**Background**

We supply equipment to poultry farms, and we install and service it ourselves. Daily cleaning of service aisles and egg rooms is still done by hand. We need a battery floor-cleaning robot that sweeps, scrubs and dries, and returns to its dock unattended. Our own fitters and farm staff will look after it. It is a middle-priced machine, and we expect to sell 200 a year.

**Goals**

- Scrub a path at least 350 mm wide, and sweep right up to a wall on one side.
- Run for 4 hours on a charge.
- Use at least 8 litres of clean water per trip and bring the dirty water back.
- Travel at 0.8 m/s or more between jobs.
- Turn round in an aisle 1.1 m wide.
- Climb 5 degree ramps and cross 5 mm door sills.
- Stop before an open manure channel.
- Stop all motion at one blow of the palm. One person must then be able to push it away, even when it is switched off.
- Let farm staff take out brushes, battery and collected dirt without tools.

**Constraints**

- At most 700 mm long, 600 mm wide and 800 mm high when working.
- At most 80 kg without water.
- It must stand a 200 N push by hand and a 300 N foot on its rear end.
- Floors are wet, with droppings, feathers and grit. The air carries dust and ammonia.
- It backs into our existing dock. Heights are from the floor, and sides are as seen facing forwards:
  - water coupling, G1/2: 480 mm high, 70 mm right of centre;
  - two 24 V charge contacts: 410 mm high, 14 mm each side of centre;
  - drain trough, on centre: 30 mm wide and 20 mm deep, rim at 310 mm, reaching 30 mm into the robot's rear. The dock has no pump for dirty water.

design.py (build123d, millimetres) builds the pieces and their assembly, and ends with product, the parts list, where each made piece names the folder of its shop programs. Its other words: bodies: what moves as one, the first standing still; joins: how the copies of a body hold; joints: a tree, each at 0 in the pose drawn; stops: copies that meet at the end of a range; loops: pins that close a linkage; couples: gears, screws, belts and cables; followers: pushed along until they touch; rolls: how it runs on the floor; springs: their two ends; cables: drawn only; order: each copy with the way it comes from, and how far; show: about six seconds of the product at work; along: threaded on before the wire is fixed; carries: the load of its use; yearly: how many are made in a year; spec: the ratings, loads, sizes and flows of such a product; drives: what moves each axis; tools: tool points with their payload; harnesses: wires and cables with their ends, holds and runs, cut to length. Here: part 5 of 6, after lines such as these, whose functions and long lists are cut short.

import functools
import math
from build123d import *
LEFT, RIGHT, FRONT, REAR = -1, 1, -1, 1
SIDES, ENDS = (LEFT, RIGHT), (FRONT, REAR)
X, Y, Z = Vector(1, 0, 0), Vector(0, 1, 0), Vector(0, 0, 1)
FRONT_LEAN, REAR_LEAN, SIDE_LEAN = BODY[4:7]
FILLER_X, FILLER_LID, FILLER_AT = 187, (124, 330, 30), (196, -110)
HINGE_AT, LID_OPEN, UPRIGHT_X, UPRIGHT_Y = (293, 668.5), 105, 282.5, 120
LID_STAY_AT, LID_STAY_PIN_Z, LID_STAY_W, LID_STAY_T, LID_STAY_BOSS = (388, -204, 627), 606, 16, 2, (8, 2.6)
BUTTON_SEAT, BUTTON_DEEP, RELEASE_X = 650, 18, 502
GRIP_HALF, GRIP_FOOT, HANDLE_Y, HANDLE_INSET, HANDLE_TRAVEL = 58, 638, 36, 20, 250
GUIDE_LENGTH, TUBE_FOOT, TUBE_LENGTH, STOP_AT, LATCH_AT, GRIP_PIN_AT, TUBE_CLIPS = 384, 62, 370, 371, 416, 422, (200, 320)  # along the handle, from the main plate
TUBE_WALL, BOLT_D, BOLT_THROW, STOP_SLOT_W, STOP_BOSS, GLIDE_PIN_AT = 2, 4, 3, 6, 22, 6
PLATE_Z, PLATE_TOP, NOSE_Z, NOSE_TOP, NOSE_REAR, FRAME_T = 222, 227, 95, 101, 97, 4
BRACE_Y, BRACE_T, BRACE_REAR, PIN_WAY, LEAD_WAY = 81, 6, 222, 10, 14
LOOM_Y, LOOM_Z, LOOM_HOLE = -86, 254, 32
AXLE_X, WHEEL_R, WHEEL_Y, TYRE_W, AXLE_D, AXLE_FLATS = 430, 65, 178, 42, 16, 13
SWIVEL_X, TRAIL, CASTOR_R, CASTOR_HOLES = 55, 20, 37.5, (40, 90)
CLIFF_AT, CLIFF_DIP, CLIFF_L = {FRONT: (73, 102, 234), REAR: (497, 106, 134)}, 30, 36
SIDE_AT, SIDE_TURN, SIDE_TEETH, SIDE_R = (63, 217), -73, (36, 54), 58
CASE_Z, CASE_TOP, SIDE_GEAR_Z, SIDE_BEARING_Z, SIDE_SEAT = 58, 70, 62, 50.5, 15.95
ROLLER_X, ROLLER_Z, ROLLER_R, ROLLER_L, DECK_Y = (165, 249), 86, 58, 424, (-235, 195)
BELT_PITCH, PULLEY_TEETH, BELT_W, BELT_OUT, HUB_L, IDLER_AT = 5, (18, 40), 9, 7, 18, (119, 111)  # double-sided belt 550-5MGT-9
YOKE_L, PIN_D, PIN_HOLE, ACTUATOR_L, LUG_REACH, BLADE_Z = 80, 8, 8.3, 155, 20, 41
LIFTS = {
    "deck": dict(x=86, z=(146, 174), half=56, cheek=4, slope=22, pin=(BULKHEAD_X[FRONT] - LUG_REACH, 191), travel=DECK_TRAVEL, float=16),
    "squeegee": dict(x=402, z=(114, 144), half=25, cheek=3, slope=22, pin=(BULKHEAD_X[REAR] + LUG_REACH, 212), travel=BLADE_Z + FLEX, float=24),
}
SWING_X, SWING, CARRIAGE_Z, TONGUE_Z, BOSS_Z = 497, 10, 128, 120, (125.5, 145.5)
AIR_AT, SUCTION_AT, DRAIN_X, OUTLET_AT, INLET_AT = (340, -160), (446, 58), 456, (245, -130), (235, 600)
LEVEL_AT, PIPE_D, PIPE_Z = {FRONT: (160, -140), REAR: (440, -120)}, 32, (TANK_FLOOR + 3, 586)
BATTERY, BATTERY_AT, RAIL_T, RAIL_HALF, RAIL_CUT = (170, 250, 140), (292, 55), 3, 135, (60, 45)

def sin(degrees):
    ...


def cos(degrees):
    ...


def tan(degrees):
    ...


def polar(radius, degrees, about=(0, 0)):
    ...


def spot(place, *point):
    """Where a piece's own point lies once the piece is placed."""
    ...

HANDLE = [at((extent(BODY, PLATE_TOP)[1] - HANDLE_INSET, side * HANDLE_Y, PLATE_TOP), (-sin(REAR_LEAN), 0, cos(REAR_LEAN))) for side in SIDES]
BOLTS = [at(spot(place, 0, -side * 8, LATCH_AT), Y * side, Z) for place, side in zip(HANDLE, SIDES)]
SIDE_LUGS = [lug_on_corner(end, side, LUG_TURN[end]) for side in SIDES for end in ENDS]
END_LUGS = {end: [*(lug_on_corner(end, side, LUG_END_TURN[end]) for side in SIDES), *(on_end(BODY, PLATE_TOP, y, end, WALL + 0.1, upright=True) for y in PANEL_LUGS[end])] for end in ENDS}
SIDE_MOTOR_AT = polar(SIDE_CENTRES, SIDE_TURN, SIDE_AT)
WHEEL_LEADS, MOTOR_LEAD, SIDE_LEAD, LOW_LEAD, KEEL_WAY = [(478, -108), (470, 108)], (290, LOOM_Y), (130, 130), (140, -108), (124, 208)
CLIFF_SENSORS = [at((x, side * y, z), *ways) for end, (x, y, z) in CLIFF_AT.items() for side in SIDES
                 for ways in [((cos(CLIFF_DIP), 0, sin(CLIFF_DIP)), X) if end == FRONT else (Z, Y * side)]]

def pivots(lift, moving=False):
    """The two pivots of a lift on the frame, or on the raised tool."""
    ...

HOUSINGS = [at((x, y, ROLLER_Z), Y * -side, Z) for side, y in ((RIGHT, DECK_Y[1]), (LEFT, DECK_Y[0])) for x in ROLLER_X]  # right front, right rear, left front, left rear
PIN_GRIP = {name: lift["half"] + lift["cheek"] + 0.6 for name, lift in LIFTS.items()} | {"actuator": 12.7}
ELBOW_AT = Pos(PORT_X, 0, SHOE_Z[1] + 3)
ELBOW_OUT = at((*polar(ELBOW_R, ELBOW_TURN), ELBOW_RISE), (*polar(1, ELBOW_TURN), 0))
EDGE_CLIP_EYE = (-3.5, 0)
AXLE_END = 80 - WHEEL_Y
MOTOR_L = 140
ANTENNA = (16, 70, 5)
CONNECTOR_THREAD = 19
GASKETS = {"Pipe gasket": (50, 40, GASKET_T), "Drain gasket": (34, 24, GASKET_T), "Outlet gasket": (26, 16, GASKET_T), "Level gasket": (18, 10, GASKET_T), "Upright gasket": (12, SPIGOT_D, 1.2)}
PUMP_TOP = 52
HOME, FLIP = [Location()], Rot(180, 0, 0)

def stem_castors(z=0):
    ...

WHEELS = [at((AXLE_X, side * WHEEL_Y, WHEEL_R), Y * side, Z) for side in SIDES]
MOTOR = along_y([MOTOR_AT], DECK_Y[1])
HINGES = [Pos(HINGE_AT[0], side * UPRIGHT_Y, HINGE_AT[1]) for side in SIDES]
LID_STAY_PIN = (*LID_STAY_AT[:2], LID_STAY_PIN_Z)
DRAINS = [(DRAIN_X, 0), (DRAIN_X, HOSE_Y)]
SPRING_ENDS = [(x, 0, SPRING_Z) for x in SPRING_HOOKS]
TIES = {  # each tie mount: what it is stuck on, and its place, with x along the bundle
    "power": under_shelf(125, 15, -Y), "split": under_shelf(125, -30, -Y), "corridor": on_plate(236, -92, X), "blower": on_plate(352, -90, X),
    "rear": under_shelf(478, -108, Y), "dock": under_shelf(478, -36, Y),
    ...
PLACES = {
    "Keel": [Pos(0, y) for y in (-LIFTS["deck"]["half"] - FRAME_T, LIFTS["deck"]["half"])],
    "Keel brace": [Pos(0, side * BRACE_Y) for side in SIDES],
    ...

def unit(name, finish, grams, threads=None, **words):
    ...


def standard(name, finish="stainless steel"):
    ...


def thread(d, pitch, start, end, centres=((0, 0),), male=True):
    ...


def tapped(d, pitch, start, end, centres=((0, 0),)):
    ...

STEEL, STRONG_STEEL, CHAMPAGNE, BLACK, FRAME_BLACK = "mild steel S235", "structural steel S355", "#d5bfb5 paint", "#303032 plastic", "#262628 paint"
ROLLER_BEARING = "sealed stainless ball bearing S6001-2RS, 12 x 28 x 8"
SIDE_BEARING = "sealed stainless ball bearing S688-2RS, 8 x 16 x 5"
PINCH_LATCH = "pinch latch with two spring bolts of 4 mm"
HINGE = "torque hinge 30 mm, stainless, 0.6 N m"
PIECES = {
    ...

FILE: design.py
    "Cliff sensor": unit("sealed time-of-flight laser sensor M12, range 30 to 1000, taught switching point, 24 V 0.4 W, NPN, with lead", "nickel", 22, thread(12, 1, 0.5, CLIFF_L - 4)),
    "Cliff sensor nut": unit("lock nut M12 x 1", "nickel", 4, tapped(12, 1, 0, 4)),
    "Loudspeaker": unit("loudspeaker 66 mm, 4 ohm 3 W", BLACK, 60),
    "Air connector": unit("tank connector M40 with gasket, 32 socket, 36 tail", "grey plastic", 45, thread(40, 1.5, 0, -CONNECTOR_THREAD), material="PVC"),
    "Suction connector": unit("tank connector M40 with gasket, 32 socket, 26 tail", "grey plastic", 42, thread(40, 1.5, 0, -CONNECTOR_THREAD), material="PVC"),
    "Pipe connector nut": unit("back nut M40 x 1.5", "grey plastic", 8, tapped(40, 1.5, 0, 8), material="PVC"),
    "Drain connector": unit("tank connector M24 with gasket and strainer, 20 tail", "grey plastic", 13, thread(24, 1.5, 0, -CONNECTOR_THREAD), material="PVC"),
    "Drain connector nut": unit("back nut M24 x 1.5", "grey plastic", 3, tapped(24, 1.5, 0, 7), material="PVC"),
    "Outlet strainer": unit("tank connector M16 with gasket and strainer, 13 stem", "grey plastic", 7, thread(16, 1.5, 0, -CONNECTOR_THREAD), material="PVC"),
    "Strainer nut": unit("back nut M16 x 1.5", "grey plastic", 2, tapped(16, 1.5, 0, 6), material="PVC"),
    "Dosing valve": unit("solenoid water valve 24 V 4 W, push-in ports", "white plastic", 90),
    "Drain valve": unit("motorised angle ball valve DN15, 24 V 5 W, push-in inlet, solvent socket outlet", "#2d6fc2 plastic", 230),
    "Spout grommet": unit("pipe grommet 25 x 2, bore 19", "black rubber", 2, material="rubber EPDM"),
    "Drain nozzle": unit("moulded hose elbow 90 degrees, 19 x 2.5", "black rubber", 7, material="rubber EPDM"),
    "Clean level switch": unit("twin float level switch M10 with gasket, stem 225, a pair of leads for each contact", "white plastic", 30, thread(10, 1, 0, -18), material="PP"),
    "Recovery level switch": unit("float level switch M10 with gasket, stem 161", "white plastic", 22, thread(10, 1, 0, -18), material="PP"),
    "Level switch nut": unit("back nut M10 x 1", "white plastic", 0.5, tapped(10, 1, 0, 5), material="PP"),
    **{name: unit(f"flat gasket {bore} x {outside} x {t}", "black rubber", grams, material="rubber EPDM") for (name, (outside, bore, t)), grams in zip(GASKETS.items(), (2, 1.3, 1, 0.5, 0.1))},
    "Float ball": unit("hollow float ball 40, wall 4", "orange plastic", 15, material="PP", rattles=True),
    "Tank inlet": unit("push-in tank elbow with barbed sealing grommet and check valve, tube 10", "white plastic", 10),
    "Filler cap": unit("vented taper plug 100", "#2d6fc2 rubber", 40, material="rubber EPDM"),
    "Filler grommet": unit("tank grommet 110 x 5", "black rubber", 14, material="rubber EPDM"),
    "Lid seal": unit("self-adhesive lip seal 8 x 9, 40 Shore A, joined to a ring", "black rubber", 15, material="rubber EPDM"),
    "Fill port": unit("self-sealing water coupling G1/2, side port for tube 10", BLACK, 25, thread(21, 1.814, 0, -12)),
    "Fill port nut": unit("back nut G1/2", BLACK, 2, tapped(21, 1.814, 0, 6)),
    "Drain hose": unit("corrugated drain hose 20 with cuff and tethered plug", "black rubber", 90, material="TPU"),
    "Handle latch": unit(PINCH_LATCH, BLACK, 14),
    "Latch bolt": unit(PINCH_LATCH, "stainless steel", 4),
    "Stop button": unit("emergency stop switch 16 mm, twist to release, two normally closed contacts, sealed, with socket, 24 V 3 A", "#e0231c plastic", 16, thread(16, 1, 0, -12)),
    **dict.fromkeys(("Start button", "Release button"), unit("momentary push button switch 16 mm, sealed, with socket, 24 V 3 A", "stainless steel", 14, thread(16, 1, 0, -12))),
    "Button nut": unit("panel nut M16 x 1", "nickel", 3, tapped(16, 1, 0, 3)),
    "Hinge leaf": unit(HINGE, FRAME_BLACK, 9),
    "Hinge flap": unit(HINGE, FRAME_BLACK, 8),
    "Tie mount": unit("self-adhesive cable tie mount 19 x 19", "white plastic", 0.9, material="PA6"),
    "Cage pin": unit("slotted spring pin ISO 8752 3 x 45", "stainless steel", 1.6, material="stainless spring steel 301"),
    "Grip pin": unit("slotted spring pin ISO 8752 3 x 24", "stainless steel", 0.9, material="stainless spring steel 301"),
    "Glide pin": unit("slotted spring pin ISO 8752 3 x 16", "stainless steel", 0.6, material="stainless spring steel 301"),
    "Tube clip": unit("snap pipe clip 20", "grey plastic", 3, material="PVC"),
    "Trough seal": unit("O-ring 238 x 2", "black rubber", 3, material="rubber EPDM"),
    "Hose clamp": unit("worm drive hose clip 16 to 25, band 5, stainless", "stainless steel", 5),
    "Hinge washer": unit("washer DIN 9021 M5, stainless, blackened", "blackened steel", 1.5, material="stainless steel 304"),
    "Waist washer": unit("washer DIN 9021 M4, stainless, blackened", "blackened steel", 0.8, material="stainless steel 304"),
    "Lid stay washer": unit("washer DIN 9021 M4, stainless, blackened", "blackened steel", 0.8, material="stainless steel 304"),
    "Edge clip": unit("cable edge clip, sheet 3 to 6, cable 3.5", "black plastic", 0.6, material="PA6"),
    "Axle screw": standard("ISO4762 M8x35"),
    "Axle nut": standard("ISO7040 M8"),
    "Castor screw": standard("ISO7380 M6x10"),
    "Stem nut": standard("ISO4035 M8"),
    "Side motor screw": standard("ISO10642 M3x8"),
    "Side bearing outer": unit(SIDE_BEARING, "stainless steel", 2.4),
    "Side bearing inner": unit(SIDE_BEARING, "stainless steel", 1.4),
    "Case screw": standard("ISO4762 M4x45", "blackened steel"),
    "Side brush screw": unit("knurled thumb screw M4 x 10 with collar, head 16, stainless", "stainless steel", 9, thread(4, 0.7, 0, -10), material="stainless steel 304"),
    "Clinch nut": standard("CLINCH M5"),
    "Trough screw": standard("TAPPING 3.9x13"),
    "Housing screw": standard("ISO7380 M4x8"),
    "Roller bearing outer": unit(ROLLER_BEARING, "stainless steel", 14),
    "Roller bearing inner": unit(ROLLER_BEARING, "stainless steel", 8),
    "Spindle screw": standard("ISO7380 M5x8"),  # fitted with threadlocker; the keys carry the torque
    "Brush motor screw": standard("ISO7380 M4x10"),
    "Guard screw": standard("ISO7380 M3x8"),
    "Pulley screw": standard("ISO4026 M3x5"),
    "Pinion screw": standard("ISO4026 M3x5"),
    "Idler nut": standard("ISO4032 M6"),
    "Bar screw": standard("ISO7380 M4x10"),
    "Bin screw": standard("TAPPING 2.9x9.5"),
    "Pilot pin": standard("ISO2338 4x10"),
    "Pin clip": standard("DIN6799 6"),
    "Swing clip": standard("DIN6799 8"),
    "Spring post": standard("ISO7380 M4x25"),
    "Spring post nut": standard("ISO4032 M4"),
    "Hanger screw": standard("ISO7380 M5x10"),
    "Elbow screw": standard("ISO7380 M4x14"),
    "Rear strap screw": standard("ISO10642 M4x12", "blackened steel"),
    "Front strap screw": standard("ISO7380 M4x10"),
    "Bulkhead screw": standard("ISO7380 M5x8"),
    "Standoff": standard("STANDOFF M3x8"),
    "Long standoff": standard("STANDOFF M3x16"),
    "Board screw": standard("ISO7380 M3x6"),
    "Computer screw": standard("ISO7380 M4x6"),
    "Driver screw": standard("ISO7380 M3x6"),
    "Pump screw": standard("ISO7380 M4x8"),
    "Blower screw": standard("ISO7380 M5x10"),
    "Shelf screw": standard("ISO7380 M5x10"),
    "Cleat screw": standard("ISO7380 M5x8"),
    "Upright screw": standard("ISO7380 M5x14"),
    "Mast screw": standard("ISO7380 M5x10"),
    "Sensor screw": standard("ISO7380 M3x8"),
    "Stay screw": standard("TAPPING 3.9x13"),
    "Wedge screw": standard("ISO7380 M4x16"),
    "Pitch screw": standard("ISO4017 M4x12"),
    "Pitch nut": standard("ISO4032 M4"),
    "Console insert": {"bought": "INSERT M5x10"},
    "Console screw": standard("ISO7380 M5x16"),
    "Latch screw": standard("TAPPING 2.9x16"),
    "Lug screw": standard("ISO7380 M4x10"),
    "Pod lamp": {"bought": "LED 5"},
    "Pod screw": standard("TAPPING 2.9x9.5"),
    "Contact nut": standard("ISO4032 M5"),
    "Waist screw": standard("ISO7380 M4x10"),
    "Shell screw": standard("TAPPING 2.9x9.5"),
    "Low sensor screw": standard("TAPPING 2.9x13"),
    "Skirt screw": standard("TAPPING 3.9x13"),
    "Catch magnet": {"bought": "MAGNET 10x3"},
    "Door magnet": {"bought": "MAGNET 10x3"},
    "Corner magnet": {"bought": "MAGNET 8x3"},
    "Flap screw": standard("TAPPING 2.9x9.5"),
    "Hinge screw": standard("ISO7380 M5x14", "blackened steel"),
    "Lid stay screw": standard("TAPPING 3.9x9.5"),
}

# ---------------------------------------------------------------- Product: bodies, joins and joints

def n(name, *numbers):
    """The names of these copies of a piece, or of all."""
    return [f"{name}-{k}" for k in numbers or range(1, len(PLACES.get(name, HOME)) + 1)]


def every(names):
    return [copy for name in names.split(", ") for copy in n(name)]


def span(name, first, last):
    return n(name, *range(first, last + 1))


def joined(how, copies, hosts):
    """Joins copies to their hosts, an equal share to each."""
    return [[copy, hosts[k * len(hosts) // len(copies)], how] for k, copy in enumerate(copies)]


def roller_body(k):
    ends = (k, k + 2)
    return [f"{name}-{k}" for name in ("Drive spindle", "Idler spindle", "Roller plunger", "Key", "Roller pulley")] + n("Spindle washer", *ends) + n("Spindle screw", *ends) + n("Roller bearing inner", *(2 * e - j for e in ends for j in (0, 1)))


# Doors, filler lid, battery, idler end, rollers, bin and squeegee come off by hand; they are listed with what carries them
BODIES = {
    "frame": ["Main plate-1"],
    "left wheel": ["Drive wheel-1"],
    "right wheel": ["Drive wheel-2"],
    "castor fork": ["Castor fork-1"],
    "castor wheels": ["Castor wheels-1"],
    **{f"small wheel {k}": n("Small wheel", k) for k in (1, 2, 3, 4)},
    "side pinion": every("Side motor shaft, Side pinion, Pinion screw"),
    "side brush": every("Side spindle, Side gear, Side bearing inner, Side brush, Side brush screw"),
    "deck": every("Deck hood, Drive plate, Idler plate, Deck tower, Bin cradle, Debris bin, Water trough, Trough seal, Trough screw, Trough elbow, Bearing housing, Housing screw, "
                  "Roller bearing outer, Brush motor, Brush motor screw, Belt, Belt guard, Guard screw, Pilot pin, Idler bar, Bar screw, Bin grip, Bin screw, Idler stud, Idler nut, Shaft seal, Bearing cap")
    + n("Thumb screw", 1, 2) + span("Deck pin", 3, 5) + span("Pin clip", 5, 10),
    "motor pulley": every("Brush motor shaft, Motor pulley, Pulley screw"),
    "idler pulley": n("Idler pulley"),
    "front roller": roller_body(1) + n("Roller brush"),
    "rear roller": roller_body(2) + n("Rear roller brush"),
    **{f"{lift} {level} yoke": n(f"{lift.title()} yoke", j + 1) + span("Yoke bush", 8 * i + 4 * j + 1, 8 * i + 4 * j + 4) for i, lift in enumerate(LIFTS) for j, level in enumerate(("lower", "upper"))},
    **{f"{lift} actuator": n("Actuator body", i + 1) for i, lift in enumerate(LIFTS)},
    **{f"{lift} rod": n("Actuator rod", i + 1) for i, lift in enumerate(LIFTS)},
    "carriage": every("Carriage floor, Carriage cheek, Swing boss, Swing bush, Spring post, Spring post nut") + span("Squeegee pin", 3, 5) + span("Pin clip", 15, 20),
    "squeegee": every("Swing box, Swing tongue, Upper tongue, Swing web, Swing pin, Swing clip, Squeegee hanger, Hanger screw, Squeegee shoe, Suction elbow, Elbow screw, "
                      "Rear blade, Rear strap, Rear strap screw, Front blade, Front strap, Front strap screw, Pitch screw, Pitch nut") + n("Clinch nut", 5, 6) + n("Thumb screw", 3, 4) + n("Stem fork", 3, 4) + n("Stem nut", 3, 4),
    "handle": every("Handle grip, Handle tube, Tube glide, Grip pin, Glide pin"),
    **{f"detent {k}": n("Latch bolt", k) for k in (1, 2)},
    "lid": every("Tank lid, Seal plate, Lid seal, Pull tab, Hinge flap, Flap screw, Lid stay lug") + span("Screw boss", 1, 4) + ["Lid stay washer-1", "Lid stay screw-1"],
    "lid stay": n("Lid stay"),
}

SHELLS, BEZELS = every("Left shell, Right shell"), every("Front left bezel, Front right bezel, Rear left bezel, Rear right bezel")
BULKHEADS = every("Front bulkhead, Rear bulkhead")
JOINS = [
    # MIG fillet welds on the frame, TIG on the deck and the squeegee's bracket
    *joined("weld", every("Keel, Keel brace, Axle beam, Waist tab, Battery rail, Battery buffer, Guide tube"), n("Main plate")),
    *joined("weld", every("Keel, Keel brace"), n("Nose plate")),
    *joined("weld", every("Wing, Pivot post"), n("Axle beam")),
    *joined("weld", n("Pivot post"), n("Main plate")),
    *joined("weld", n("Cliff tab"), every("Main plate, Axle beam")),
    *joined("weld", n("Actuator lug"), BULKHEADS),
    *joined("weld", every("Drive plate, Deck tower, Bin cradle"), n("Deck hood")),
    *joined("weld", every("Swing boss, Carriage cheek"), n("Carriage floor")),
    *joined("weld", every("Swing tongue, Upper tongue, Swing web"), n("Swing box")),
    *joined("weld", every("Swing tongue, Upper tongue"), n("Swing web")),
    *joined("press", n("Clinch nut"), BULKHEADS + n("Swing box")),
    *joined("press", n("Long standoff") + span("Standoff", 1, 12), [BULKHEADS[0], *BULKHEADS]),
    *joined("press", span("Standoff", 13, 20), n("Main plate")),
    *joined("press", n("Yoke bush"), every("Deck yoke, Squeegee yoke")),
    *joined("press", n("Swing bush"), n("Swing boss")),
    *joined("press", n("Roller bearing outer"), n("Bearing housing")),
    *joined("press", n("Shaft seal"), n("Bearing housing")),
    *joined("press", n("Roller plunger"), n("Idler spindle")),
    *joined("press", n("Bearing cap"), n("Idler plate")),
    *joined("press", n("Side bearing outer"), n("Gear case")),
    *joined("press", n("Side gear"), n("Side spindle")),
    *joined("press", n("Pilot pin"), n("Idler plate")),
    *joined("press", n("Glide pin"), n("Handle tube")),
    *joined("press", n("Console insert"), n("Console")),  # knurled and set with heat
    *joined("press", n("Grip pin"), n("Handle grip")),
    *joined("press", n("Cage pin"), n("Float cage")),
    *joined("press", every("Dosing valve, Drain valve"), ["Outlet strainer-1", "Drain connector-1"]),  # the collets of push-in ports grip the stems
    *joined("press", every("Blower sleeve, Drain hose, Drain nozzle"), ["Blower-1", "Drain connector-2", "Drain spout-1"]),  # soft cuffs, stretched over spigots
    *joined("press", n("Filler cap"), n("Filler neck")),
    *joined("clamp", n("Hose clamp"), n("Drain hose")),
    *joined("clamp", n("Edge clip"), n("Tank shelf")),
    *joined("snap", every("Tank inlet, Filler grommet"), n("Clean tank")),
    *joined("snap", n("Tube clip"), n("Guide tube")),
    *joined("glue", every("Tube clip, Shell tab, Drain pocket"), n("Rear panel")),
    *joined("glue", every("Panel stay, Antenna"), n("Front panel")),
    *joined("glue", n("Screw boss"), n("Tank lid") * 4 + every("Left waist, Right waist")),
    *joined("snap", n("Loom grommet"), BULKHEADS),
    *joined("snap", n("Plate grommet"), n("Main plate")),
    *joined("snap", n("Spout grommet"), n("Drain pocket")),
    *joined("glue", every("Standpipe, Drain spout"), every("Air connector, Suction connector, Drain valve")),
    *joined("glue", every("Float cage, Inlet elbow"), n("Standpipe")),
    *joined("glue", every("Tray drain, Filler neck"), every("Drip tray, Top surround")),
    *joined("glue", n("Tank bearer"), n("Drip tray")),
    *joined("glue", n("Lamp diffuser"), n("Main plate")),
    *joined("glue", n("Side lug"), SHELLS),
    *joined("glue", n("Front lug"), SHELLS + n("Front panel") * 2 + n("Front skirt") * 2),
    *joined("glue", n("Rear lug"), SHELLS + n("Rear panel") * 2),
    *joined("glue", n("Trim strip"), SHELLS),
    *joined("glue", BEZELS, SHELLS * 2),
    *joined("glue", n("Ultrasonic sensor"), BEZELS),
    *joined("glue", n("Low sensor"), n("Low bezel")),
    *joined("glue", every("Speaker bezel, Loudspeaker"), every("Right shell, Speaker bezel")),
    *joined("glue", n("Camera window"), n("Front panel")),
    *joined("glue", every("Pod glass, Pod light guide, Pod camera, Pod lamp"), n("Camera pod")),
    *joined("glue", n("Hose clip"), n("Rear panel")),
    *joined("glue", n("Skirt pad"), every("Front skirt, Rear skirt, Rear skirt")),
    *joined("glue", n("Door catch"), n("Front skirt") * 2 + n("Rear skirt") + n("Right shell") * 2),
    *joined("glue", n("Catch magnet"), n("Door catch")),
    *joined("glue", every("Corner magnet, Door magnet"), n("Brush door") * 3 + n("Battery hatch") * 3),
    *joined("magnet", every("Corner magnet, Door magnet"), every("Catch magnet, Battery latch")),
    *joined("glue", every("Seal plate, Pull tab"), n("Tank lid")),
    *joined("glue", every("Lid seal, Lid stay lug"), n("Seal plate")),
    *joined("glue", n("Lid stay block"), n("Top surround")),
    *joined("glue", n("Tie mount"), [host for host, _ in TIES.values()]),
    *joined("rests", n("Filler lid"), n("Top surround")),
    *joined("rests", n("Strainer basket"), n("Recovery tank")),
    *joined("rests", n("Debris bin") * 2, n("Bin cradle")),
    *joined("rests", n("Battery") * 2, n("Battery rail")),
]


def hinge(name, on, moves, point, axis=(0, 1, 0), **words):
    return {"name": name, "type": "hinge", "on": on, "moves": moves, "at": list(point), "axis": list(axis), **words}


def middle(point):
    return [point[0], 0, point[1]]


def lift_joints(name, tool):
    stroke = LIFTS[name]["travel"] + LIFTS[name]["float"] / 2
    return [{"name": f"{name} lift", "type": "slide", "on": f"{name} actuator", "moves": f"{name} rod", "at": middle(LIFTS[name]["pin"]), "axis": [0, 0, -1], "range": [0, stroke]},
            hinge(f"{name} actuator tilt", "frame", f"{name} actuator", (LIFTS[name]["pin"][0], 0, LIFTS[name]["pin"][1] + ACTUATOR_L)),
            hinge(f"{name} lower yoke", "frame", f"{name} lower yoke", middle(pivots(name)[0])),
            hinge(f"{name} upper yoke", "frame", f"{name} upper yoke", middle(pivots(name)[1])),
            hinge(f"{name} level", f"{name} lower yoke", tool, middle(pivots(name, True)[0]))]


LIFTED = {"deck": "deck", "squeegee": "carriage"}
JOINTS = [
    hinge("left wheel", "frame", "left wheel", WHEELS[0].position),
    hinge("right wheel", "frame", "right wheel", WHEELS[1].position),
    hinge("castor swivel", "frame", "castor fork", (SWIVEL_X, 0, NOSE_Z - 12), Z),
    hinge("castor roll", "castor fork", "castor wheels", (SWIVEL_X + TRAIL, 0, CASTOR_R)),
    *(hinge(f"small wheel {k + 1}", on, f"small wheel {k + 1}", place.position) for k, (on, place) in enumerate(zip(("frame", "frame", "squeegee", "squeegee"), stem_castors()))),
    hinge("side motor", "frame", "side pinion", (*SIDE_MOTOR_AT, CASE_TOP), Z),
    hinge("side brush", "frame", "side brush", (*SIDE_AT, SIDE_BEARING_Z + 5), Z),
    *(joint for name, tool in LIFTED.items() for joint in lift_joints(name, tool)),
    hinge("brush motor", "deck", "motor pulley", MOTOR[0].position),
    hinge("belt idler", "deck", "idler pulley", (IDLER_AT[0], DECK_Y[1] + BELT_OUT, IDLER_AT[1])),
    hinge("front roller", "deck", "front roller", HOUSINGS[0].position),
    hinge("rear roller", "deck", "rear roller", HOUSINGS[1].position),
    hinge("squeegee swing", "carriage", "squeegee", (SWING_X, 0, BOSS_Z[0]), Z, range=[-SWING, SWING]),
    {"name": "handle", "type": "slide", "on": "frame", "moves": "handle", "at": spot(HANDLE[0], 0, 0, GUIDE_LENGTH + 16), "axis": [-sin(REAR_LEAN), 0, cos(REAR_LEAN)], "range": [0, HANDLE_TRAVEL], "holds_by": ["Latch bolt-1", "Handle tube-1"]},
    *({"name": f"detent {k + 1}", "type": "slide", "on": "frame", "moves": f"detent {k + 1}", "at": BOLTS[k].position, "axis": [0, side, 0], "range": [-1, BOLT_THROW]} for k, side in enumerate(SIDES)),
    hinge("lid", "frame", "lid", HINGES[0].position, -Y, range=[0, LID_OPEN], holds_by=["Hinge leaf-1", "Hinge flap-1"]),
    hinge("lid stay", "lid", "lid stay", LID_STAY_AT),
]


# ---------------------------------------------------------------- Product: order of assembly

def place_of(copy):
    name, _, k = copy.rpartition("-")
    return PLACES.get(name, HOME)[int(k) - 1]


def put(copies, way=None, travel=60):
    return [{"put": copies, **({"from": list(Vector(way).normalized()), "travel": travel} if way is not None else {})}]


def led_in(copies, *moves):
    return [{"put": copies, "path": [list(move) for move in moves]}]


def fit(copies, travel=20, own=Z):
    """Steps for copies that each come along an axis of their own."""
    ways = {}
    for copy in copies:
        way = spot(place_of(copy), *own) - place_of(copy).position
        ways.setdefault(tuple(round(v, 6) + 0 for v in way), []).append(copy)
    return [step for way, some in ways.items() for step in put(some, way, travel)]


def aside(name, *steps):
    return [{"group": name, "steps": [step for some in steps for step in some]}]


def pinned(kind, *numbers, way=()):
    """Pins from the left, then their clips."""
    before = {"deck": 0, "squeegee": 10, "actuator": 20}[kind]
    return led_in(n(f"{kind.title()} pin", *numbers), (0, -2 * PIN_GRIP[kind] - 10, 0), *way) + fit(n("Pin clip", *(before + 2 * k - j for k in numbers for j in (0, 1))), 12, -X)


def cartridge(k):
    """A roller's housing with its bearings and spindle."""
    spindle_copy, inward, steps = every("Drive spindle, Idler spindle")[k - 1], -Y if k < 3 else Y, []
    if k > 2:
        steps, spindle_copy = aside(f"spindle {k}", put([spindle_copy]), fit(n("Roller plunger", k - 2))), f"@spindle {k}"
    steps += aside(f"cartridge {k}", put(n("Bearing housing", k)), *(fit(n("Roller bearing outer", j) + n("Roller bearing inner", j), 30, -Z) for j in (2 * k, 2 * k - 1)),
                   fit(n("Shaft seal", k)), put([spindle_copy], inward), fit(n("Key", k) * (k < 3), 40, X))
    return steps + put([f"@cartridge {k}"], inward, 460) + fit(span("Housing screw", 3 * k - 2, 3 * k))


def yoke(name, k):
    first = 8 * list(LIFTS).index(name) + 4 * k - 3
    return aside(f"{name} yoke {k}", put(n(f"{name.title()} yoke", k)), fit(span("Yoke bush", first, first + 3)))


def shell(k, side):
    steps = [put([SHELLS[k - 1]]), put(BEZELS[k - 1::2], Y * -side, 130), put(n("Side lug", 2 * k - 1, 2 * k) + n("Front lug", k) + n("Rear lug", k), Y * -side, 160), fit(n("Ultrasonic sensor", k, k + 2), 60, -Z), put(n("Trim strip", k), Z)]
    if side == RIGHT:
        steps += [fit(n("Speaker bezel")), fit(n("Loudspeaker") + n("Door catch", 4, 5), 140, -Z), fit(n("Catch magnet", 4, 5), 140, -Z)]
    return aside(f"shell {k}", *steps) + put([f"@shell {k}"], Y * side, 200)


def cliff_sensor(k):
    """One nut is held against the tab; the sensor, with its lock nut on, is screwed into it from behind."""
    return (fit(n("Cliff sensor nut", k + len(CLIFF_SENSORS)), 40, -X) + aside(f"cliff sensor {k}", put(n("Cliff sensor", k)), fit(n("Cliff sensor nut", k)))
            + put([f"@cliff sensor {k}"], CLIFF_SENSORS[k - 1].z_axis.direction, 30))


def stuck_on(*hosts):
    return fit([copy for copy, (host, _) in zip(n("Tie mount"), TIES.values()) if host[:-2] in hosts], 15)


def into_tank(copies, lift, port, mouth_at):
    """Down through a tank's mouth, across, and into its port."""
    return led_in(copies, (0, 0, lift), (mouth_at[0] - port[0], mouth_at[1] - port[1], 0), (0, 0, 300))


HANDLE_WAY = (-sin(REAR_LEAN), 0, cos(REAR_LEAN))
# The frame stands on a raised fixture until the squeegee goes on. Screws into metal get medium threadlocker, except the thumb screws and the side brush's hand screw, and the gears grease.
ORDER = [
    # the welded frame
    *put(n("Main plate")), *put(every("Battery rail, Battery buffer, Guide tube"), Z), *put(n("Keel"), -Z), *fit(n("Waist tab"), 20, -Y), *fit(n("Cliff tab", 1, 2), 20, -X), *put(n("Nose plate"), -Z),
    *put(n("Keel brace"), X),
    *aside("axle", put(n("Axle beam")), put(n("Pivot post") + n("Cliff tab", 3, 4), Z, 160), put(n("Wing"), Z)), *put(["@axle"], -Z, 160),
    *put(span("Standoff", 13, 20), -Z, 20), *put(n("Plate grommet"), Z), *stuck_on("Main plate", "Axle beam"),
    *(step for k in range(1, len(CLIFF_SENSORS) + 1) for step in cliff_sensor(k)),
    # computer, pump, blower, bulkheads and actuators
    *put(every("Computer, Pump, Blower mount"), Z), *put(n("Blower"), Z), *fit(every("Computer screw, Pump screw")), *fit(n("Blower screw"), 120), *put(n("Blower sleeve"), Z),
    *aside("front bulkhead", put(n("Front bulkhead")), put(n("Actuator lug", 1, 2), -X), fit(n("Clinch nut", 1, 2)), put(n("Long standoff") + span("Standoff", 1, 6), X), fit(n("Loom grommet", 1)), stuck_on("Front bulkhead"),
           put(n("Actuator body", 1) + n("Actuator rod", 1), -X), pinned("actuator", 1)),
    *aside("rear bulkhead", put(n("Rear bulkhead")), put(n("Actuator lug", 3, 4), X), fit(n("Clinch nut", 3, 4)), put(span("Standoff", 7, 12), -X), fit(n("Loom grommet", 2)),
           put(n("Actuator body", 2) + n("Actuator rod", 2), X), pinned("actuator", 2)),
    *put(["@front bulkhead"], Z), *put(["@rear bulkhead"], Z), *(step for copy in n("Bulkhead screw") for step in fit([copy])),
    # squeegee carriage
    *yoke("squeegee", 2), *put(["@squeegee yoke 2"], X, 160), *yoke("squeegee", 1), *put(["@squeegee yoke 1"], X, 160), *pinned("squeegee", 1, 2, way=[X * -80, Z * -160]),
    *aside("swing box", put(n("Swing box")), *(led_in(n("Clinch nut", k), Y * -side * 8, Z * -40) for k, side in zip((5, 6), SIDES))),
    *aside("swing bracket", put(n("Swing tongue")), put(n("Swing web"), Z), put(n("Upper tongue"), Z), put(["@swing box"], Z), fit(n("Pitch nut")), fit(n("Pitch screw"))),
    *aside("carriage", put(n("Carriage floor")), put(n("Carriage cheek"), Z), put(n("Swing boss"), -Z), fit(every("Swing bush, Spring post")), fit(n("Spring post nut")), put(["@swing bracket"], X), put(n("Swing pin"), -Z), fit(n("Swing clip"), 20, -X)),
    *put(["@carriage"], X, 160), *pinned("squeegee", 3, 4, way=[Z * -160]), *pinned("squeegee", 5, way=[X * 200]), *led_in(n("Centring spring"), Y * -14, Z * -25, X * 200),
    # running gear
    *put(["Hub motor stator-1", "Drive wheel-1"], -Y, 180), *put(["Hub motor stator-2", "Drive wheel-2"], Y, 180), *put(n("Axle clamp"), -Z), *fit(n("Axle screw"), 45), *fit(n("Axle nut")),
    *put(n("Stem fork", 1, 2) + n("Small wheel", 1, 2), -Z), *fit(n("Stem nut", 1, 2), 30),

    # brush deck
    *yoke("deck", 2), *led_in(["@deck yoke 2"], Z * -55, X * 30, Z * -160), *yoke("deck", 1), *led_in(["@deck yoke 1"], Z * -27, X * 30, Z * -160), *pinned("deck", 1, 2),
    *aside("belt drive", put(every("Roller pulley, Motor pulley")), put(every("Idler stud, Idler pulley"), Y), [{"put": n("Belt"), "in_place": "wound"}]),  # the endless belt is looped over the loose pulleys
    *aside("trough", put(n("Water trough")), put(n("Trough seal"), -Z)),
    *aside("deck", put(n("Deck hood")), put(n("Drive plate"), Y), put(n("Deck tower"), Z), put(n("Bin cradle"), -Z), put(n("Idler bar"), Z), fit(n("Bar screw")),
           put(["@trough"], Z, 70), fit(every("Trough screw, Trough elbow")), cartridge(1), cartridge(2),
           put(every("Brush motor, Brush motor shaft"), -Y), fit(n("Brush motor screw")), put(["@belt drive"], Y), fit(n("Idler nut")), led_in(n("Pulley screw"), Z * -14, Y * 30),
           fit(n("Spindle washer", 1, 2)), fit(n("Spindle screw", 1, 2)), put(n("Belt guard"), Y), fit(n("Guard screw"))),
    *put(["@deck"], -Z, 220), *pinned("deck", 3, 4, 5), *put(every("Castor plate, Castor fork, Castor wheels"), -Z), *fit(n("Castor screw")),
    # side brush drive
    *aside("side motor", put(n("Gear case lid")), put(every("Side motor, Side motor shaft"), Z), fit(n("Side motor screw")), put(n("Side pinion"), -Z), fit(n("Pinion screw"))),
    *aside("side drive", put(n("Gear case")), *(put(n("Side bearing outer", k) + n("Side bearing inner", k), Z) for k in (1, 2)), put(n("Side spindle"), Z), put(n("Side gear"), Z), put(["@side motor"], Z), put(n("Case spacer"), Z, 90)),
    *put(["@side drive"], -Z, 120), *fit(n("Case screw"), 55), *put(n("Side brush"), -Z), *fit(n("Side brush screw")),
    # boards
    *fit(every("Power board, Control board, Lamp board, Wheel driver"), 15), *fit(every("Board screw, Driver screw"), 24),
    # shelf, tanks and sensors
    *aside("mast", put(n("Sensor mast")), stuck_on("Sensor mast"), put(n("Laser scanner"), Z), fit(n("Sensor screw", 1, 2, 3)), fit(n("Depth camera"), 60), fit(n("Sensor screw", 4, 5)),
           aside("wedge", put(n("Camera wedge")), fit(n("Floor camera")), fit(n("Sensor screw", 6, 7))), put(["@wedge"], -X), fit(n("Wedge screw"))),
    *aside("air pipe", put(n("Float cage")), put(n("Float ball"), -Z), fit(n("Cage pin"), 55), put(n("Standpipe", 1), -Z)),
    *aside("inlet pipe", put(n("Standpipe", 2)), put(n("Inlet elbow"), Z)),
    *aside("tanks", put(n("Drip tray")), put(every("Tank bearer, Pipe gasket, Drain gasket, Outlet gasket, Level gasket"), Z), put(every("Clean tank, Recovery tank"), Z),
           into_tank(n("Outlet strainer"), 40, OUTLET_AT, FILLER_AT), into_tank(n("Clean level switch"), 18.5, LEVEL_AT[FRONT], FILLER_AT),
           *(into_tank([copy], 45, port, (390, y)) for copy, port, y in zip(every("Air connector, Suction connector, Drain connector"), (AIR_AT, SUCTION_AT, *DRAINS), (-110, 58, 10, -80))),
           into_tank(n("Recovery level switch"), 25, LEVEL_AT[REAR], (400, -100)), fit(every("Strainer nut, Pipe connector nut, Drain connector nut, Level switch nut"), 45),
           into_tank(["@air pipe"], 13, AIR_AT, (360, -125)), into_tank(["@inlet pipe"], 13, SUCTION_AT, (410, 58)), put(n("Strainer basket"), Z, 120), fit(every("Tank inlet, Filler grommet"))),
    *aside("shelf", put(n("Tank shelf")), stuck_on("Tank shelf"), fit(n("Edge clip"), 12, -X), put(["@tanks"], Z), fit(n("Tank cleat"), 50, Y), fit(n("Cleat screw")),
           put(n("Upright gasket"), Z, 280), put(n("Upright"), Z, 280), fit(n("Upright screw")), put(["@mast"], -X), fit(n("Mast screw")), put(every("Dosing valve, Drain valve"), -Z)),
    *put(["@shelf"], HANDLE_WAY, 320), *fit(n("Shelf screw")), *put(n("Drain spout"), X, 80), *put(n("Tray drain"), Z, 460),
    # handle
    *(step for k in (1, 2) for step in aside(f"handle tube {k}", put(n("Handle tube", k)), fit(n("Tube glide", k), 30, -Z), fit(n("Glide pin", k)))),
    *aside("handle", put(n("Console")), fit(n("Console insert"), 40),
           *(put([copy], Z) + led_in([nut], Z * -BUTTON_DEEP, X * -70) for copy, nut in zip(every("Stop button, Start button, Release button"), n("Button nut"))),
           *(put([f"@handle tube {k}"], -Vector(HANDLE_WAY), 90) for k in (1, 2)), put(every("Handle latch, Latch bolt"), HANDLE_WAY), fit(n("Latch screw")), put(n("Handle grip"), HANDLE_WAY), fit(n("Grip pin"), 30, -Z)),
    *put(["@handle"], HANDLE_WAY, 340), *fit(n("Console screw")),
    # covers
    *aside("pod", put(n("Camera pod")), put(every("Pod camera, Pod lamp"), X), put(n("Pod glass"), -X), put(n("Pod light guide"), -X)),
    *aside("front panel", put(n("Front panel")), put(n("Front lug", 3, 4) + every("Panel stay, Antenna"), X), fit(n("Camera window")), put(["@pod"], -X), fit(n("Pod screw"))),
    *aside("rear panel", put(n("Rear panel")), put(n("Rear lug", 3, 4) + every("Tube clip, Shell tab"), -X), fit(every("Fill port, Charge contact, Hose clip"), 40),
           fit(n("Fill port nut") + n("Contact nut", 1, 2), 35), fit(n("Contact nut", 3, 4), 35), put(n("Drain pocket"), X), put(n("Spout grommet"), X)),
    *put(["@rear panel"], X, 100), *put(n("Drain nozzle"), X), *put(["@front panel"], -X, 120), *fit(n("Stay screw")),
    *led_in(n("Hose clamp"), Z * -12, X * 40, Y * -220), {"put": n("Drain hose"), "in_place": "threaded"},  # the clip is held open on the tail until the cuff is on
    *shell(1, LEFT), *shell(2, RIGHT), *fit(n("Shell screw")),
    *aside("lid", put(n("Tank lid")), fit(span("Screw boss", 1, 4)), put(n("Seal plate"), -Z), put(n("Lid seal"), -Z), fit(n("Pull tab")), put(every("Hinge leaf, Hinge flap"), -X), fit(n("Flap screw"))),
    *aside("lid stay", put(n("Lid stay lug")), put(n("Lid stay"), -Y), fit(n("Lid stay washer", 1)), fit(n("Lid stay screw", 1))),
    *aside("top", put(n("Top surround")), put(n("Filler neck"), -Z, 180), put(n("Lid stay block"), Y), put(["@lid"], Z),
           led_in(["@lid stay"], Y * 20, Z * -160), fit(n("Lid stay washer", 2)), fit(n("Lid stay screw", 2))),
    *led_in(["@top"], (10 * tan(FRONT_LEAN), 0, 10), Z * 290), *fit(n("Hinge washer")), *fit(n("Hinge screw")),
    *(step for copy, lug in zip(n("Lug screw"), SIDE_LUGS + END_LUGS[FRONT] + END_LUGS[REAR]) for step in led_in([copy], Z * -14, spot(lug, -80, 0) - lug.position)),
    # rollers, filler, waist and skirts
    *aside("idler end", put(n("Idler plate")), fit(n("Pilot pin")), cartridge(3), cartridge(4), fit(n("Spindle washer", 3, 4)), fit(n("Spindle screw", 3, 4)), fit(n("Bearing cap"))),
    *put(every("Roller brush, Rear roller brush"), -Y, 460), *put(["@idler end"], -Y), *fit(n("Thumb screw", 1, 2)),
    *put(n("Filler cap"), Z), *put(n("Filler lid"), Z),
    *aside("left waist", put(n("Left waist")), fit(n("Screw boss", 5))), *aside("right waist", put(n("Right waist")), fit(n("Screw boss", 6))),
    *led_in(["@left waist"], Y * -5, Z * -2.4, Y * -260), *led_in(["@right waist"], Y * 5, Z * -2.4, Y * 260), *fit(n("Waist washer"), 12), *fit(n("Waist screw"), 12),
    *aside("low sensor", put(n("Low bezel")), put(n("Low sensor"), X)), *put(["@low sensor"], -X, 110), *fit(n("Low sensor screw"), 12),
    *(step for copy in n("Lamp diffuser") for step in led_in([copy], Z * -2, spot(place_of(copy), -80, 0) - place_of(copy).position)),
    *aside("front skirt", put(n("Front skirt")), fit(n("Door catch", 1, 2), 60, -Z), fit(n("Catch magnet", 1, 2), 60, -Z), put(n("Skirt pad", 1, 2) + n("Front lug", 5, 6), -Z, 130)), *put(["@front skirt"], -X, 420),
    *aside("rear skirt", put(n("Rear skirt")), fit(n("Door catch", 3), 60, -Z), fit(n("Catch magnet", 3), 60, -Z), put(span("Skirt pad", 3, 6), -Z, 130)), *put(["@rear skirt"], X, 240), *fit(n("Skirt screw") + n("Lug screw", 13, 14)),
    # bin, battery, doors and squeegee
    *aside("bin", put(n("Debris bin")), put(n("Bin grip"), -Y), fit(n("Bin screw"))), *led_in(["@bin"], Z * 3, Y * -500),
    *put(n("Battery"), Y, 340), *put(n("Battery latch"), Y, 100), *led_in(n("Thumb screw", 5), Z * 36, Y * 100),
    *aside("hatch", put(n("Battery hatch")), fit(n("Door magnet", 3, 4, 5), 30, -Z)), *put(["@hatch"], (0, 1, tan(SIDE_LEAN))),
    *aside("door", put(n("Brush door")), fit(n("Corner magnet") + n("Door magnet", 1, 2), 30, -Z)), *put(["@door"], (0, -1, tan(SIDE_LEAN))),
    *aside("squeegee", put(n("Squeegee shoe")), put(n("Front blade"), -X), put(n("Front strap"), -X), fit(n("Front strap screw")), put(n("Rear blade"), X, 180), put(n("Rear strap"), X, 150), fit(n("Rear strap screw")),
           put(n("Squeegee hanger"), Z), fit(n("Hanger screw")), put(n("Suction elbow"), Z), fit(n("Elbow screw")), put(n("Stem fork", 3, 4) + n("Small wheel", 3, 4), -Z, 90), fit(n("Stem nut", 3, 4))),
    *led_in(["@squeegee"], Z * -39, X * 220), *fit(n("Thumb screw", 3, 4)),
]

# ---------------------------------------------------------------- Product: wiring

POWER_PINS = {
    "J1": "GND BAT", "J2": "GND WHEELS", "J3": "BRUSH GND PWM_F TACH_F", "J4": "BLOWER GND PWM_R TACH_R",
    "J5": "VON VM GND RELAY_F CAN_H CAN_L PWM_F TACH_F", "J6": "VON VM GND RELAY_R CAN_H CAN_L PWM_R TACH_R",
    "J7": "+12V GND CAN_H CAN_L", "J8": "START PRESS VON STOP_A VON STOP_B START", "J9": "GND DOCK", "J10": "CAN_H CAN_L GND",
    "J11": "SEE_A SEE_B SEE_MID SEE_DRIVES SEE_DOCK SEE_PRESS PRECHARGE OFF GND",
}
CONTROL_PINS = {
    "J1": "VON VM GND RELAY CAN_H CAN_L PWM TACH", "J2": "MA- MA+", "J3": "MB- - MB+", "J4": "VALVE VM VM PUMP",
    "J5": "+5V GND TRIG ECHO_L VAUX LAMP", "J6": "+5V GND TRIG ECHO_R VAUX LAMP -", "J7": "+5V GND TX RX", "J8": "LEVEL GND FULL GND -", "J9": "CAN_H CAN_L GND",
    "J10": "VAUX GND CLIFF_L VAUX GND CLIFF_R",
}
LAMP_PINS = "VON LAMP"
CAN_PAIR = "2x0.22 twisted pair"
COLOURS = {"GND": "black", "CAN_H": "yellow", "CAN_L": "green", "VON": "orange", "VAUX": "orange", **dict.fromkeys("BAT WHEELS BRUSH BLOWER DOCK VM START +12V +5V MA+ MB+".split(), "red")}


def heading(place, *way):
    return spot(place, *way) - place.position


def socket(board, ref, **words):
    return {"board": board, "ref": ref, **words}


def port(copy, by, point, out, row=None, **words):
    """An end on a bought unit, given in that unit's own coordinates."""
    place = place_of(copy)
    return {"on": copy, "by": by, "at": spot(place, *point), "out": heading(place, *out), **({"row": heading(place, *row)} if row else {}), **words}


def ties(bundles):
    """Holds on tie mounts, each for a bundle of this diameter."""
    return {name: {"tie": f"Tie mount-{list(TIES).index(name) + 1}", "at": spot(TIES[name][1], 0, 0, 5.2 + d / 2), "along": heading(TIES[name][1], *X)} for name, d in bundles.items()}


def harness(name, ends, holds, runs, links=(), after="@handle", between_units=(), **words):
    """links: a board's end, its pins, the other end, its pins, the wire's size or CAN_PAIR, and amps."""
    def net(end, pin):
        board = ends[end].get("board", " ").split()
        return board and {"Power": POWER_PINS, "Control": CONTROL_PINS, "Lamp": {"J1": LAMP_PINS}}[board[0]][ends[end]["ref"]].split()[int(pin) - 1]

    wires = [[">".join(dict.fromkeys((net(a, p), net(b, q) or net(a, p)))), f"{a}.{p}", f"{b}.{q}", f"{size} {COLOURS.get(net(a, p), ('white', 'blue')[int(p) % 2])}", amps]
             for a, pins, b, others, size, amps in links for p, q in zip(pins, others) if size != CAN_PAIR]
    pairs = [{"kind": size, "d": 2.8, "from": a, "to": b, "cores": [[net(a, p), p, q, COLOURS[net(a, p)], amps] for p, q in zip(pins, others)]} for a, pins, b, others, size, amps in links if size == CAN_PAIR]
    return {"name": name, "after": after, "ends": ends, "holds": holds, "runs": runs, "wires": [*wires, *between_units], "cables": pairs, **words}


def braided(*via):
    return {"via": list(via), "cover": "braid"}


def clipped(copy):
    return {"clip": {"by": copy, "at": spot(place_of(copy), *EDGE_CLIP_EYE), "along": -Z}}


def ready_made(name, kind, d, a, b, *via, holds=(), clip=None, after="@handle", **words):
    return harness(name, {"a": a, "b": b}, clip or ties(dict.fromkeys(holds, d)), [["a", *via, "b"]], after=after, cables=[{"kind": kind, "d": d, "from": "a", "to": "b", **words}])


def corner(k):
    return {"sonar": port(f"Ultrasonic sensor-{k}", "JST GH 4", (0, 0, -12), -Z, X), "lamp": socket(f"Lamp board-{k}", "J1")}


def cliff_ends(node, first):
    return {"cliff": socket(node, "J10", fitted_in_place=True), **{name: port(f"Cliff sensor-{first + k}", "lead", (0, 0, CLIFF_L), Z) for k, name in enumerate(("left cliff", "right cliff"))}}


def hub_cable(k, name, *via, holds=()):
    cores = [[phase, str(j + 1), str(j + 1), f"{colour} 0.75 mm2", 4.2] for j, (phase, colour) in enumerate(zip("UVW", ("yellow", "green", "blue")))]
    cores += [[net, str(j + 4), str(j + 4), colour, 0.05] for j, (net, colour) in enumerate(zip(("ENC+", "ENC-", "A", "B", "INDEX"), ("red", "black", "white", "grey", "brown")))]
    cores += [["BRAKE+", "9", "9", "orange", 0.35], ["BRAKE-", "10", "10", "violet", 0.35]]
    cores += [[f"HALL {phase}", str(j + 11), str(j + 11), colour, 0.01] for j, (phase, colour) in enumerate(zip("UVW", ("yellow", "green", "blue")))]  # the Hall sensors share the encoder's supply
    return ready_made(name, "screened motor, Hall sensor, encoder and brake cable, 3 x 0.75 + 10 x 0.14", 6.2, port(f"Hub motor stator-{k}", "lead", (0, 0, AXLE_END), -Z),
                      port("Wheel driver-1", "Micro-Fit 2x7", (22 * k - 66, -26, 30), Z, Y, keyed="marked sleeve", fitted_in_place=True), *via, holds=holds, cores=cores)


POWER, NODES = "Power board-1", n("Control board")
CORNER = [("node", "1234", "sonar", "1234", "AWG26", 0.02), ("node", "56", "lamp", "12", "AWG26", 0.02)]
CLIFF = [("cliff", "123", "left cliff", "123", "AWG26", 0.02), ("cliff", "456", "right cliff", "123", "AWG26", 0.02)]
# Looms are laid before the covers; their plugs on sensors, contacts, loudspeaker and battery are made as those go on
HARNESSES = [
    harness("Battery lead", {"board": socket(POWER, "J1"), "pack": port("Battery-1", "XT60", (-60, BATTERY[1] / 2 + 6, 76), Y, Z)}, {},
            [["board", 165, [142, 205, 325], [200, 226, 310], "pack"]], [("board", "12", "pack", "12", "AWG12 silicone", 24)]),
    harness("Battery data lead", {"board": socket(POWER, "J10"), "pack": port("Battery-1", "Micro-Fit 2x2", (-60, BATTERY[1] / 2 + 6, 50), Y, Z)}, {},
            [["board", 150, [155, 205, 300], [200, 224, 284], "pack"]], [("board", "12", "pack", "12", CAN_PAIR, 0.05)]),
    harness("Main loom",
            {"wheels": socket(POWER, "J2"), "brush": socket(POWER, "J3", keyed="black housing"), "vacuum": socket(POWER, "J4", keyed="white housing"),
             "front out": socket(POWER, "J5", keyed="marked sleeve"), "rear out": socket(POWER, "J6", keyed="marked sleeve"), "buttons": socket(POWER, "J8"), "dock in": socket(POWER, "J9", keyed="opposite gender"),
             "front node": socket(NODES[0], "J1"), "rear node": socket(NODES[1], "J1"),
             "drives": port("Wheel driver-1", "XT30", (-44, 26, 30), Z, X), "brush motor": port("Brush motor-1", "Deutsch 4", (0, 0, -MOTOR_L), -Z, Y, fitted_in_place=True),
             "fan": port("Blower-1", "Mini-Fit 2x2", (*polar(26, 135), 22), (*polar(1, 135), 0), Z),
             **{name: port(f"{name.title()} button-1", f"JST XH {pins}", (0, 0, -BUTTON_DEEP), -Z, Y, keyed="marked sleeve") for name, pins in (("stop", 4), ("start", 2), ("release", 2))},
             "brakes": port("Wheel driver-1", "JST XH 2", (-22, 26, 30), Z, X),
             **{name: port(f"Contact nut-{k}", "ring M5", (0, 0, 4.7), Y, Z) for k, name in ((1, "minus"), (2, "plus"))}},
            {**ties({"charge": 6, "power": 14, "split": 14, "corridor": 13, "blower": 10, "rear": 9, "dock": 9, "driver": 6}), "fork": {"at": [448, -104, 272], "along": [0.5, -0.55, 0.65]},
             **{name: {"tie": "Guide tube-1", "at": spot(HANDLE[0], -12.9, 0, up), "along": HANDLE_WAY} for name, up in (("tube foot", 225), ("tube", 340))}},
            [["wheels", 90, "power"], ["brush", 100, "power"], ["vacuum", 115, "power"], ["rear out", 135, "power"], ["front out", 150, "power"], ["buttons", 150, "power"], ["dock in", 150, "charge", 112, "power"],
             braided("power", 46, "split"), ["split", 130, "front node"], braided("split", 260, [118, -80, 335], [130, LOOM_Y, 275], [200, LOOM_Y, LOOM_Z], "corridor"),
             braided("corridor", 200, [*MOTOR_LEAD, PLATE_Z], [284, -30, 183], "brush motor"), ["corridor", 105, "fan"], braided("corridor", 122, [290, -102, 238], "blower"),
             braided("blower", 115, [403, LOOM_Y, LOOM_Z], "fork"), ["fork", 130, [458, -150, 330], "rear node"], braided("fork", 150, [476, -145, 340], "rear"), braided("rear", 74, "dock"),
             ["dock", 146, [484, 58, 378], "driver", 125, [478, 140, 355], "drives"], ["dock", 100, [505, -12, 365], "minus"], ["dock", 115, [505, 12, 365], "plus"], ["dock", 112, [495, -6, 378], [502, -8, 400], "tube foot", 116, "tube"],
             ["tube", 100, [500, -70, 606], "stop"], ["tube", 175, [492, 20, 580], [498, 70, 605], "start"], ["tube", 165, [492, 20, 572], [500, 80, 592], "release"], ["driver", 105, [478, 132, 360], "brakes"]],
            [("wheels", "12", "drives", "12", "AWG16 silicone", 8.4), ("dock in", "1", "minus", "1", "AWG16 silicone", 10), ("dock in", "2", "plus", "1", "AWG16 silicone", 10),
             ("brush", "12", "brush motor", "12", "AWG16 silicone", 6.3), ("brush", "34", "brush motor", "34", "AWG20 silicone", 0.01),
             ("vacuum", "12", "fan", "12", "AWG16 silicone", 8.3), ("vacuum", "34", "fan", "34", "AWG22", 0.01),
             ("front out", "123", "front node", "123", "AWG20", 2.2), ("front out", "478", "front node", "478", "AWG24", 0.05), ("front out", "56", "front node", "56", CAN_PAIR, 0.05),
             ("rear out", "123", "rear node", "123", "AWG20", 1.2), ("rear out", "478", "rear node", "478", "AWG24", 0.05), ("rear out", "56", "rear node", "56", CAN_PAIR, 0.05),
             ("buttons", "12", "start", "12", "AWG22", 0.02), ("buttons", "3456", "stop", "1234", "AWG22", 0.05), ("buttons", "7", "release", "1", "AWG22", 0.7)],
            between_units=[["RELEASE", "release.2", "brakes.1", "AWG22 violet", 0.7]]),
    harness("Computer supply", {"board": socket(POWER, "J7"), "computer": port("Computer-1", "Micro-Fit 2x2", (12, 56, 24), Y, X)}, {},
            [["board", 80, "computer"]], [("board", "12", "computer", "12", "AWG20", 2.7), ("board", "34", "computer", "34", CAN_PAIR, 0.05)]),
    harness("Computer inputs", {"board": socket(POWER, "J11"), "computer": port("Computer-1", "JST PH 9", (-7, 56, 16), Y, X)}, {},
            [["board", 95, "computer"]], [("board", "123456789", "computer", "123456789", "AWG26", 0.01)]),
    *(harness(f"{name.title()} lift lead", {"node": socket(NODES[k], "J2"), "motor": port(f"Actuator body-{k + 1}", "lead", (0, -45, -26), -Y)}, {},
              [{"via": ["node", length, "motor"], "cover": "twisted"}], [("node", "12", "motor", "12", "AWG22 flex", 0.85)]) for k, (name, length) in enumerate(zip(LIFTS, (140, 95)))),
    *(harness(f"{name} level lead", {"node": socket(NODES[k], "J8"), "switch": port(f"{name} level switch-1", "lead", (0, 0, -18), -Z)}, {},
              [["node", length, "switch"]], [("node", pins, "switch", pins, "AWG26", 0.001)]) for k, (name, pins, length) in enumerate((("Clean", "1234", 88), ("Recovery", "12", 68)))),
    harness("Water loom", {"node": socket(NODES[0], "J4"), "valve": port("Dosing valve-1", "lead", (0, -30, -25), -Z), "pump": port("Pump-1", "lead", (0, -42, 39), Z)}, ties({"water": 5}),
            [braided("node", 85, [195, -220, 318], "water"), ["water", 70, "valve"], ["water", 75, "pump"]], [("node", "12", "valve", "12", "AWG22", 0.2), ("node", "34", "pump", "12", "AWG22", 0.45)]),
    harness("Drain valve lead", {"node": socket(NODES[1], "J3"), "valve": port("Drain valve-1", "lead", (22, -52, 0), -Y)}, {}, [["node", 90, "valve"]], [("node", "13", "valve", "12", "AWG22", 0.2)]),
    *(harness(f"{name.capitalize()} corner", {"node": socket(node, "J5"), **corner(k)}, ties({name: 3.5}), [["node", lengths[0], name], [name, lengths[1], "sonar"], [name, lengths[2], "lamp"]], CORNER)
      for name, node, k, lengths in (("front left", NODES[0], 1, (90, 100, 80)), ("rear left", NODES[1], 3, (85, 90, 75)))),
    harness("Front right corner", {"node": socket(NODES[0], "J6"), "bridge": socket(NODES[0], "J3"), "motor": port("Side motor-1", "solder", (0, 0, 72), Z, X), **corner(2), **cliff_ends(NODES[0], 1)},
            ties(dict.fromkeys(("front cross", "nose", "front right"), 6)),
            [["node", 125, "front cross"], ["bridge", 195, "front cross"], ["cliff", 145, "front cross"], ["cliff", 138, "left cliff"],
             braided("front cross", 122, [66, -72, 237], "nose"), braided("nose", 149, [66, 72, 237], [108, 82, 236], "front right"),
             ["front right", 140, "sonar"], ["front right", 140, "lamp"], ["front right", 105, [135, 124, 258], "right cliff"],
             braided("front right", 150, [*SIDE_LEAD, PLATE_Z], [105, 155, 174], "motor")], [*CORNER, *CLIFF, ("bridge", "13", "motor", "12", "AWG22", 0.65)]),
    harness("Rear right corner", {"node": socket(NODES[1], "J6"), "bus": socket(NODES[1], "J9"), "driver": port("Wheel driver-1", "JST XH 3", (0, -26, 30), Z, X), **corner(4), **cliff_ends(NODES[1], 3)},
            ties(dict.fromkeys(("rear back", "rear cross", "rear right"), 6)),
            [["node", 115, [465, -160, 262], "rear back"], ["bus", 140, "rear back"], ["cliff", 145, [462, -158, 268], "rear back"], braided("rear back", 107, [497, -110, 236], "rear cross", 148, [505, 40, 236], "rear right"),
             ["rear back", 110, [WHEEL_LEADS[0][0] + 4, WHEEL_LEADS[0][1], PLATE_Z], "left cliff"], ["rear right", 130, [480, 122, 244], [WHEEL_LEADS[1][0] + 4, WHEEL_LEADS[1][1], PLATE_Z], "right cliff"],
             ["rear right", 125, "sonar"], ["rear right", 140, "lamp"], ["rear right", 100, "driver"]],
            [*CORNER, *CLIFF, ("bus", "12", "driver", "12", CAN_PAIR, 0.05), ("bus", "3", "driver", "3", "AWG24", 0.05)]),
    harness("Low sensor lead", {"node": socket(NODES[0], "J7"), "sensor": port("Low sensor-1", "JST GH 4", (-15, 0, -11), -Z, X)}, ties({"low": 4}),
            [braided("node", 195, [*LOW_LEAD, PLATE_Z], [KEEL_WAY[0], -BRACE_Y, KEEL_WAY[1]], [KEEL_WAY[0], -58, KEEL_WAY[1]], "low"), ["low", 90, "sensor"]], [("node", "1234", "sensor", "1234", "AWG26", 0.2)]),
    hub_cable(1, "Left hub cable", 194, [AXLE_X, -45, 95], "left beam", 190, [*WHEEL_LEADS[0], PLATE_Z], [479, -75, 262], "left wheel", 160, [490, 58, 255], holds=["left beam", "left wheel"]),
    hub_cable(2, "Right hub cable", 194, [AXLE_X, 45, 95], "right beam", 158, [*WHEEL_LEADS[1], PLATE_Z], holds=["right beam"]),
    ready_made("Scanner cable", "Cat6 slim patch cable, power over Ethernet", 3.8, port("Laser scanner-1", "lead", (12, 0, 0), -Z), port("Computer-1", "RJ45", (-28, 14, 44), Z, Y),
               78, "scanner", 312, [96, 56, 500], [80, 56, 390], holds=["scanner"], amps=0.3),
    ready_made("Pod camera cable", "USB cable", 3.2, port("Pod camera-1", "lead", (0, 0, -14), -Z), port("Computer-1", "USB-A", (-28, -14, 44), Z, Y),
               108, "pod", 312, [98, -56, 490], [82, -56, 390], holds=["pod"], amps=0.2),
    *(ready_made(f"{name} cable", "USB cable", 3.5, port(f"{name}-1", "USB-C", (-half * side, 0, 12), X * -side, Z), port("Computer-1", "USB-A", (-32, 42 * side, 44), Z, Y),
                 length, "clip", 108, clip=clipped(f"Edge clip-{k + 1}"), amps=0.4) for k, (name, half, side, length) in enumerate((("Depth camera", 45, LEFT, 95), ("Floor camera", 40, RIGHT, 145)))),
    ready_made("Antenna lead", "coax", 2.8, port("Antenna-1", "lead", (0, 0, -ANTENNA[2]), -Z), port("Computer-1", "SMA", (-14, -30, 44), Z), 130, after="@front panel"),
    harness("Pod lamp lead", {"camera": port("Pod camera-1", "JST SH 2", (0, 9, -14), -Z, X), "lamp": port("Pod lamp-1", "solder", (0, 0, -4), -Z, X, pitch=2.5)}, {}, [["camera", 35, "lamp"]], after="Pod lamp-1",
            wires=[["LED+", "camera.1", "lamp.1", "AWG28 red", 0.02], ["LED-", "camera.2", "lamp.2", "AWG28 black", 0.02]]),
    harness("Speaker lead", {"cone": port("Loudspeaker-1", "spade 2.8", (16, 0, -13), X, Y), "computer": port("Computer-1", "PicoBlade 2", (-20, 56, 30), Y, X)}, ties({"speaker": 3, "audio": 3}),
            [{"via": ["cone", 230, [250, 214, 455], [196, 220, 412], [156, 220, 392], "speaker", 45, "audio", 172, "computer"], "cover": "twisted"}],
            wires=[["SPK+", "computer.1", "cone.1", "AWG26 red", 0.9], ["SPK-", "computer.2", "cone.2", "AWG26 black", 0.9]]),
    ready_made("Valve hose", "PU hose 6x4", 6, port("Dosing valve-1", "fitting", (0, 0, -30), -Z), port("Pump-1", "fitting", (0, 0, PUMP_TOP), Z), 63),
    ready_made("Trough hose", "PU hose 6x4", 6, port("Pump-1", "fitting", (0, 0, -4), -Z), port("Trough elbow-1", "fitting", (18, 0, 9), X), 195),
    ready_made("Fill hose", "PU hose 10x7", 10, port("Fill port-1", "fitting", (9, 0, -21), X), port("Tank inlet-1", "fitting", (18, 0, 9), X), 370, [485, 155, 495], [425, 203, 535], after="@rear panel"),
]

SUCTION_START = ELBOW_AT * ELBOW_OUT
product = {
    "name": "Autonomous floor scrubber-dryer (chicken coop cleaning robot)",
    "yearly": 200,
    "pieces": PIECES,
    "bodies": BODIES,
    "joins": JOINS,
    "joints": JOINTS,
    "loops": [loop for name, tool in LIFTED.items() for loop in (
        {"between": [f"{name} upper yoke", tool], "at": middle(pivots(name, True)[1]), "axis": [0, 1, 0]},
        {"between": [f"{name} rod", tool], "at": middle(LIFTS[name]["pin"]), "axis": [0, 1, 0]})]  # this pin bears in the top of the float slot
    + [{"between": ["lid stay", "frame"], "type": "slot", "at": LID_STAY_PIN, "axis": [0, 1, 0], "along": [0, 0, 1]}],
    "couples": [
        {"follows": "brush motor", "drive": "rear roller", "between": ["Motor pulley-1", "Roller pulley-2"], "belt": "Belt-1"},
        {"follows": "belt idler", "drive": "rear roller", "between": ["Idler pulley-1", "Roller pulley-2"], "belt": "Belt-1"},
        {"follows": "front roller", "drive": "rear roller", "between": n("Roller pulley"), "belt": "Belt-1", "crossed": True},
        {"follows": "side motor", "drive": "side brush", "ratio": -SIDE_TEETH[1] / SIDE_TEETH[0], "between": ["Side pinion-1", "Side gear-1"]},
    ],
    "followers": [{"joint": f"detent {k}", "between": [f"Latch bolt-{k}", f"Handle tube-{k}"], "toward": 1} for k in (1, 2)],
    "stops": [
        {"joint": "lid", "at": LID_OPEN, "between": ["Lid stay-1", "Lid stay block-1"]},
        *({"joint": "squeegee swing", "at": side * SWING, "between": ["Swing tongue-1", f"Carriage cheek-{k + 1}"]} for k, side in enumerate(SIDES)),
        {"joint": "handle", "at": 0, "between": ["Handle grip-1", "Console-1"]},
        {"joint": "handle", "at": HANDLE_TRAVEL, "between": ["Handle tube-1", "Console screw-1"]},
    ],
    "springs": [{"copy": "Centring spring-1", "from": ["carriage", SPRING_ENDS[0]], "to": ["squeegee", SPRING_ENDS[1]]}],
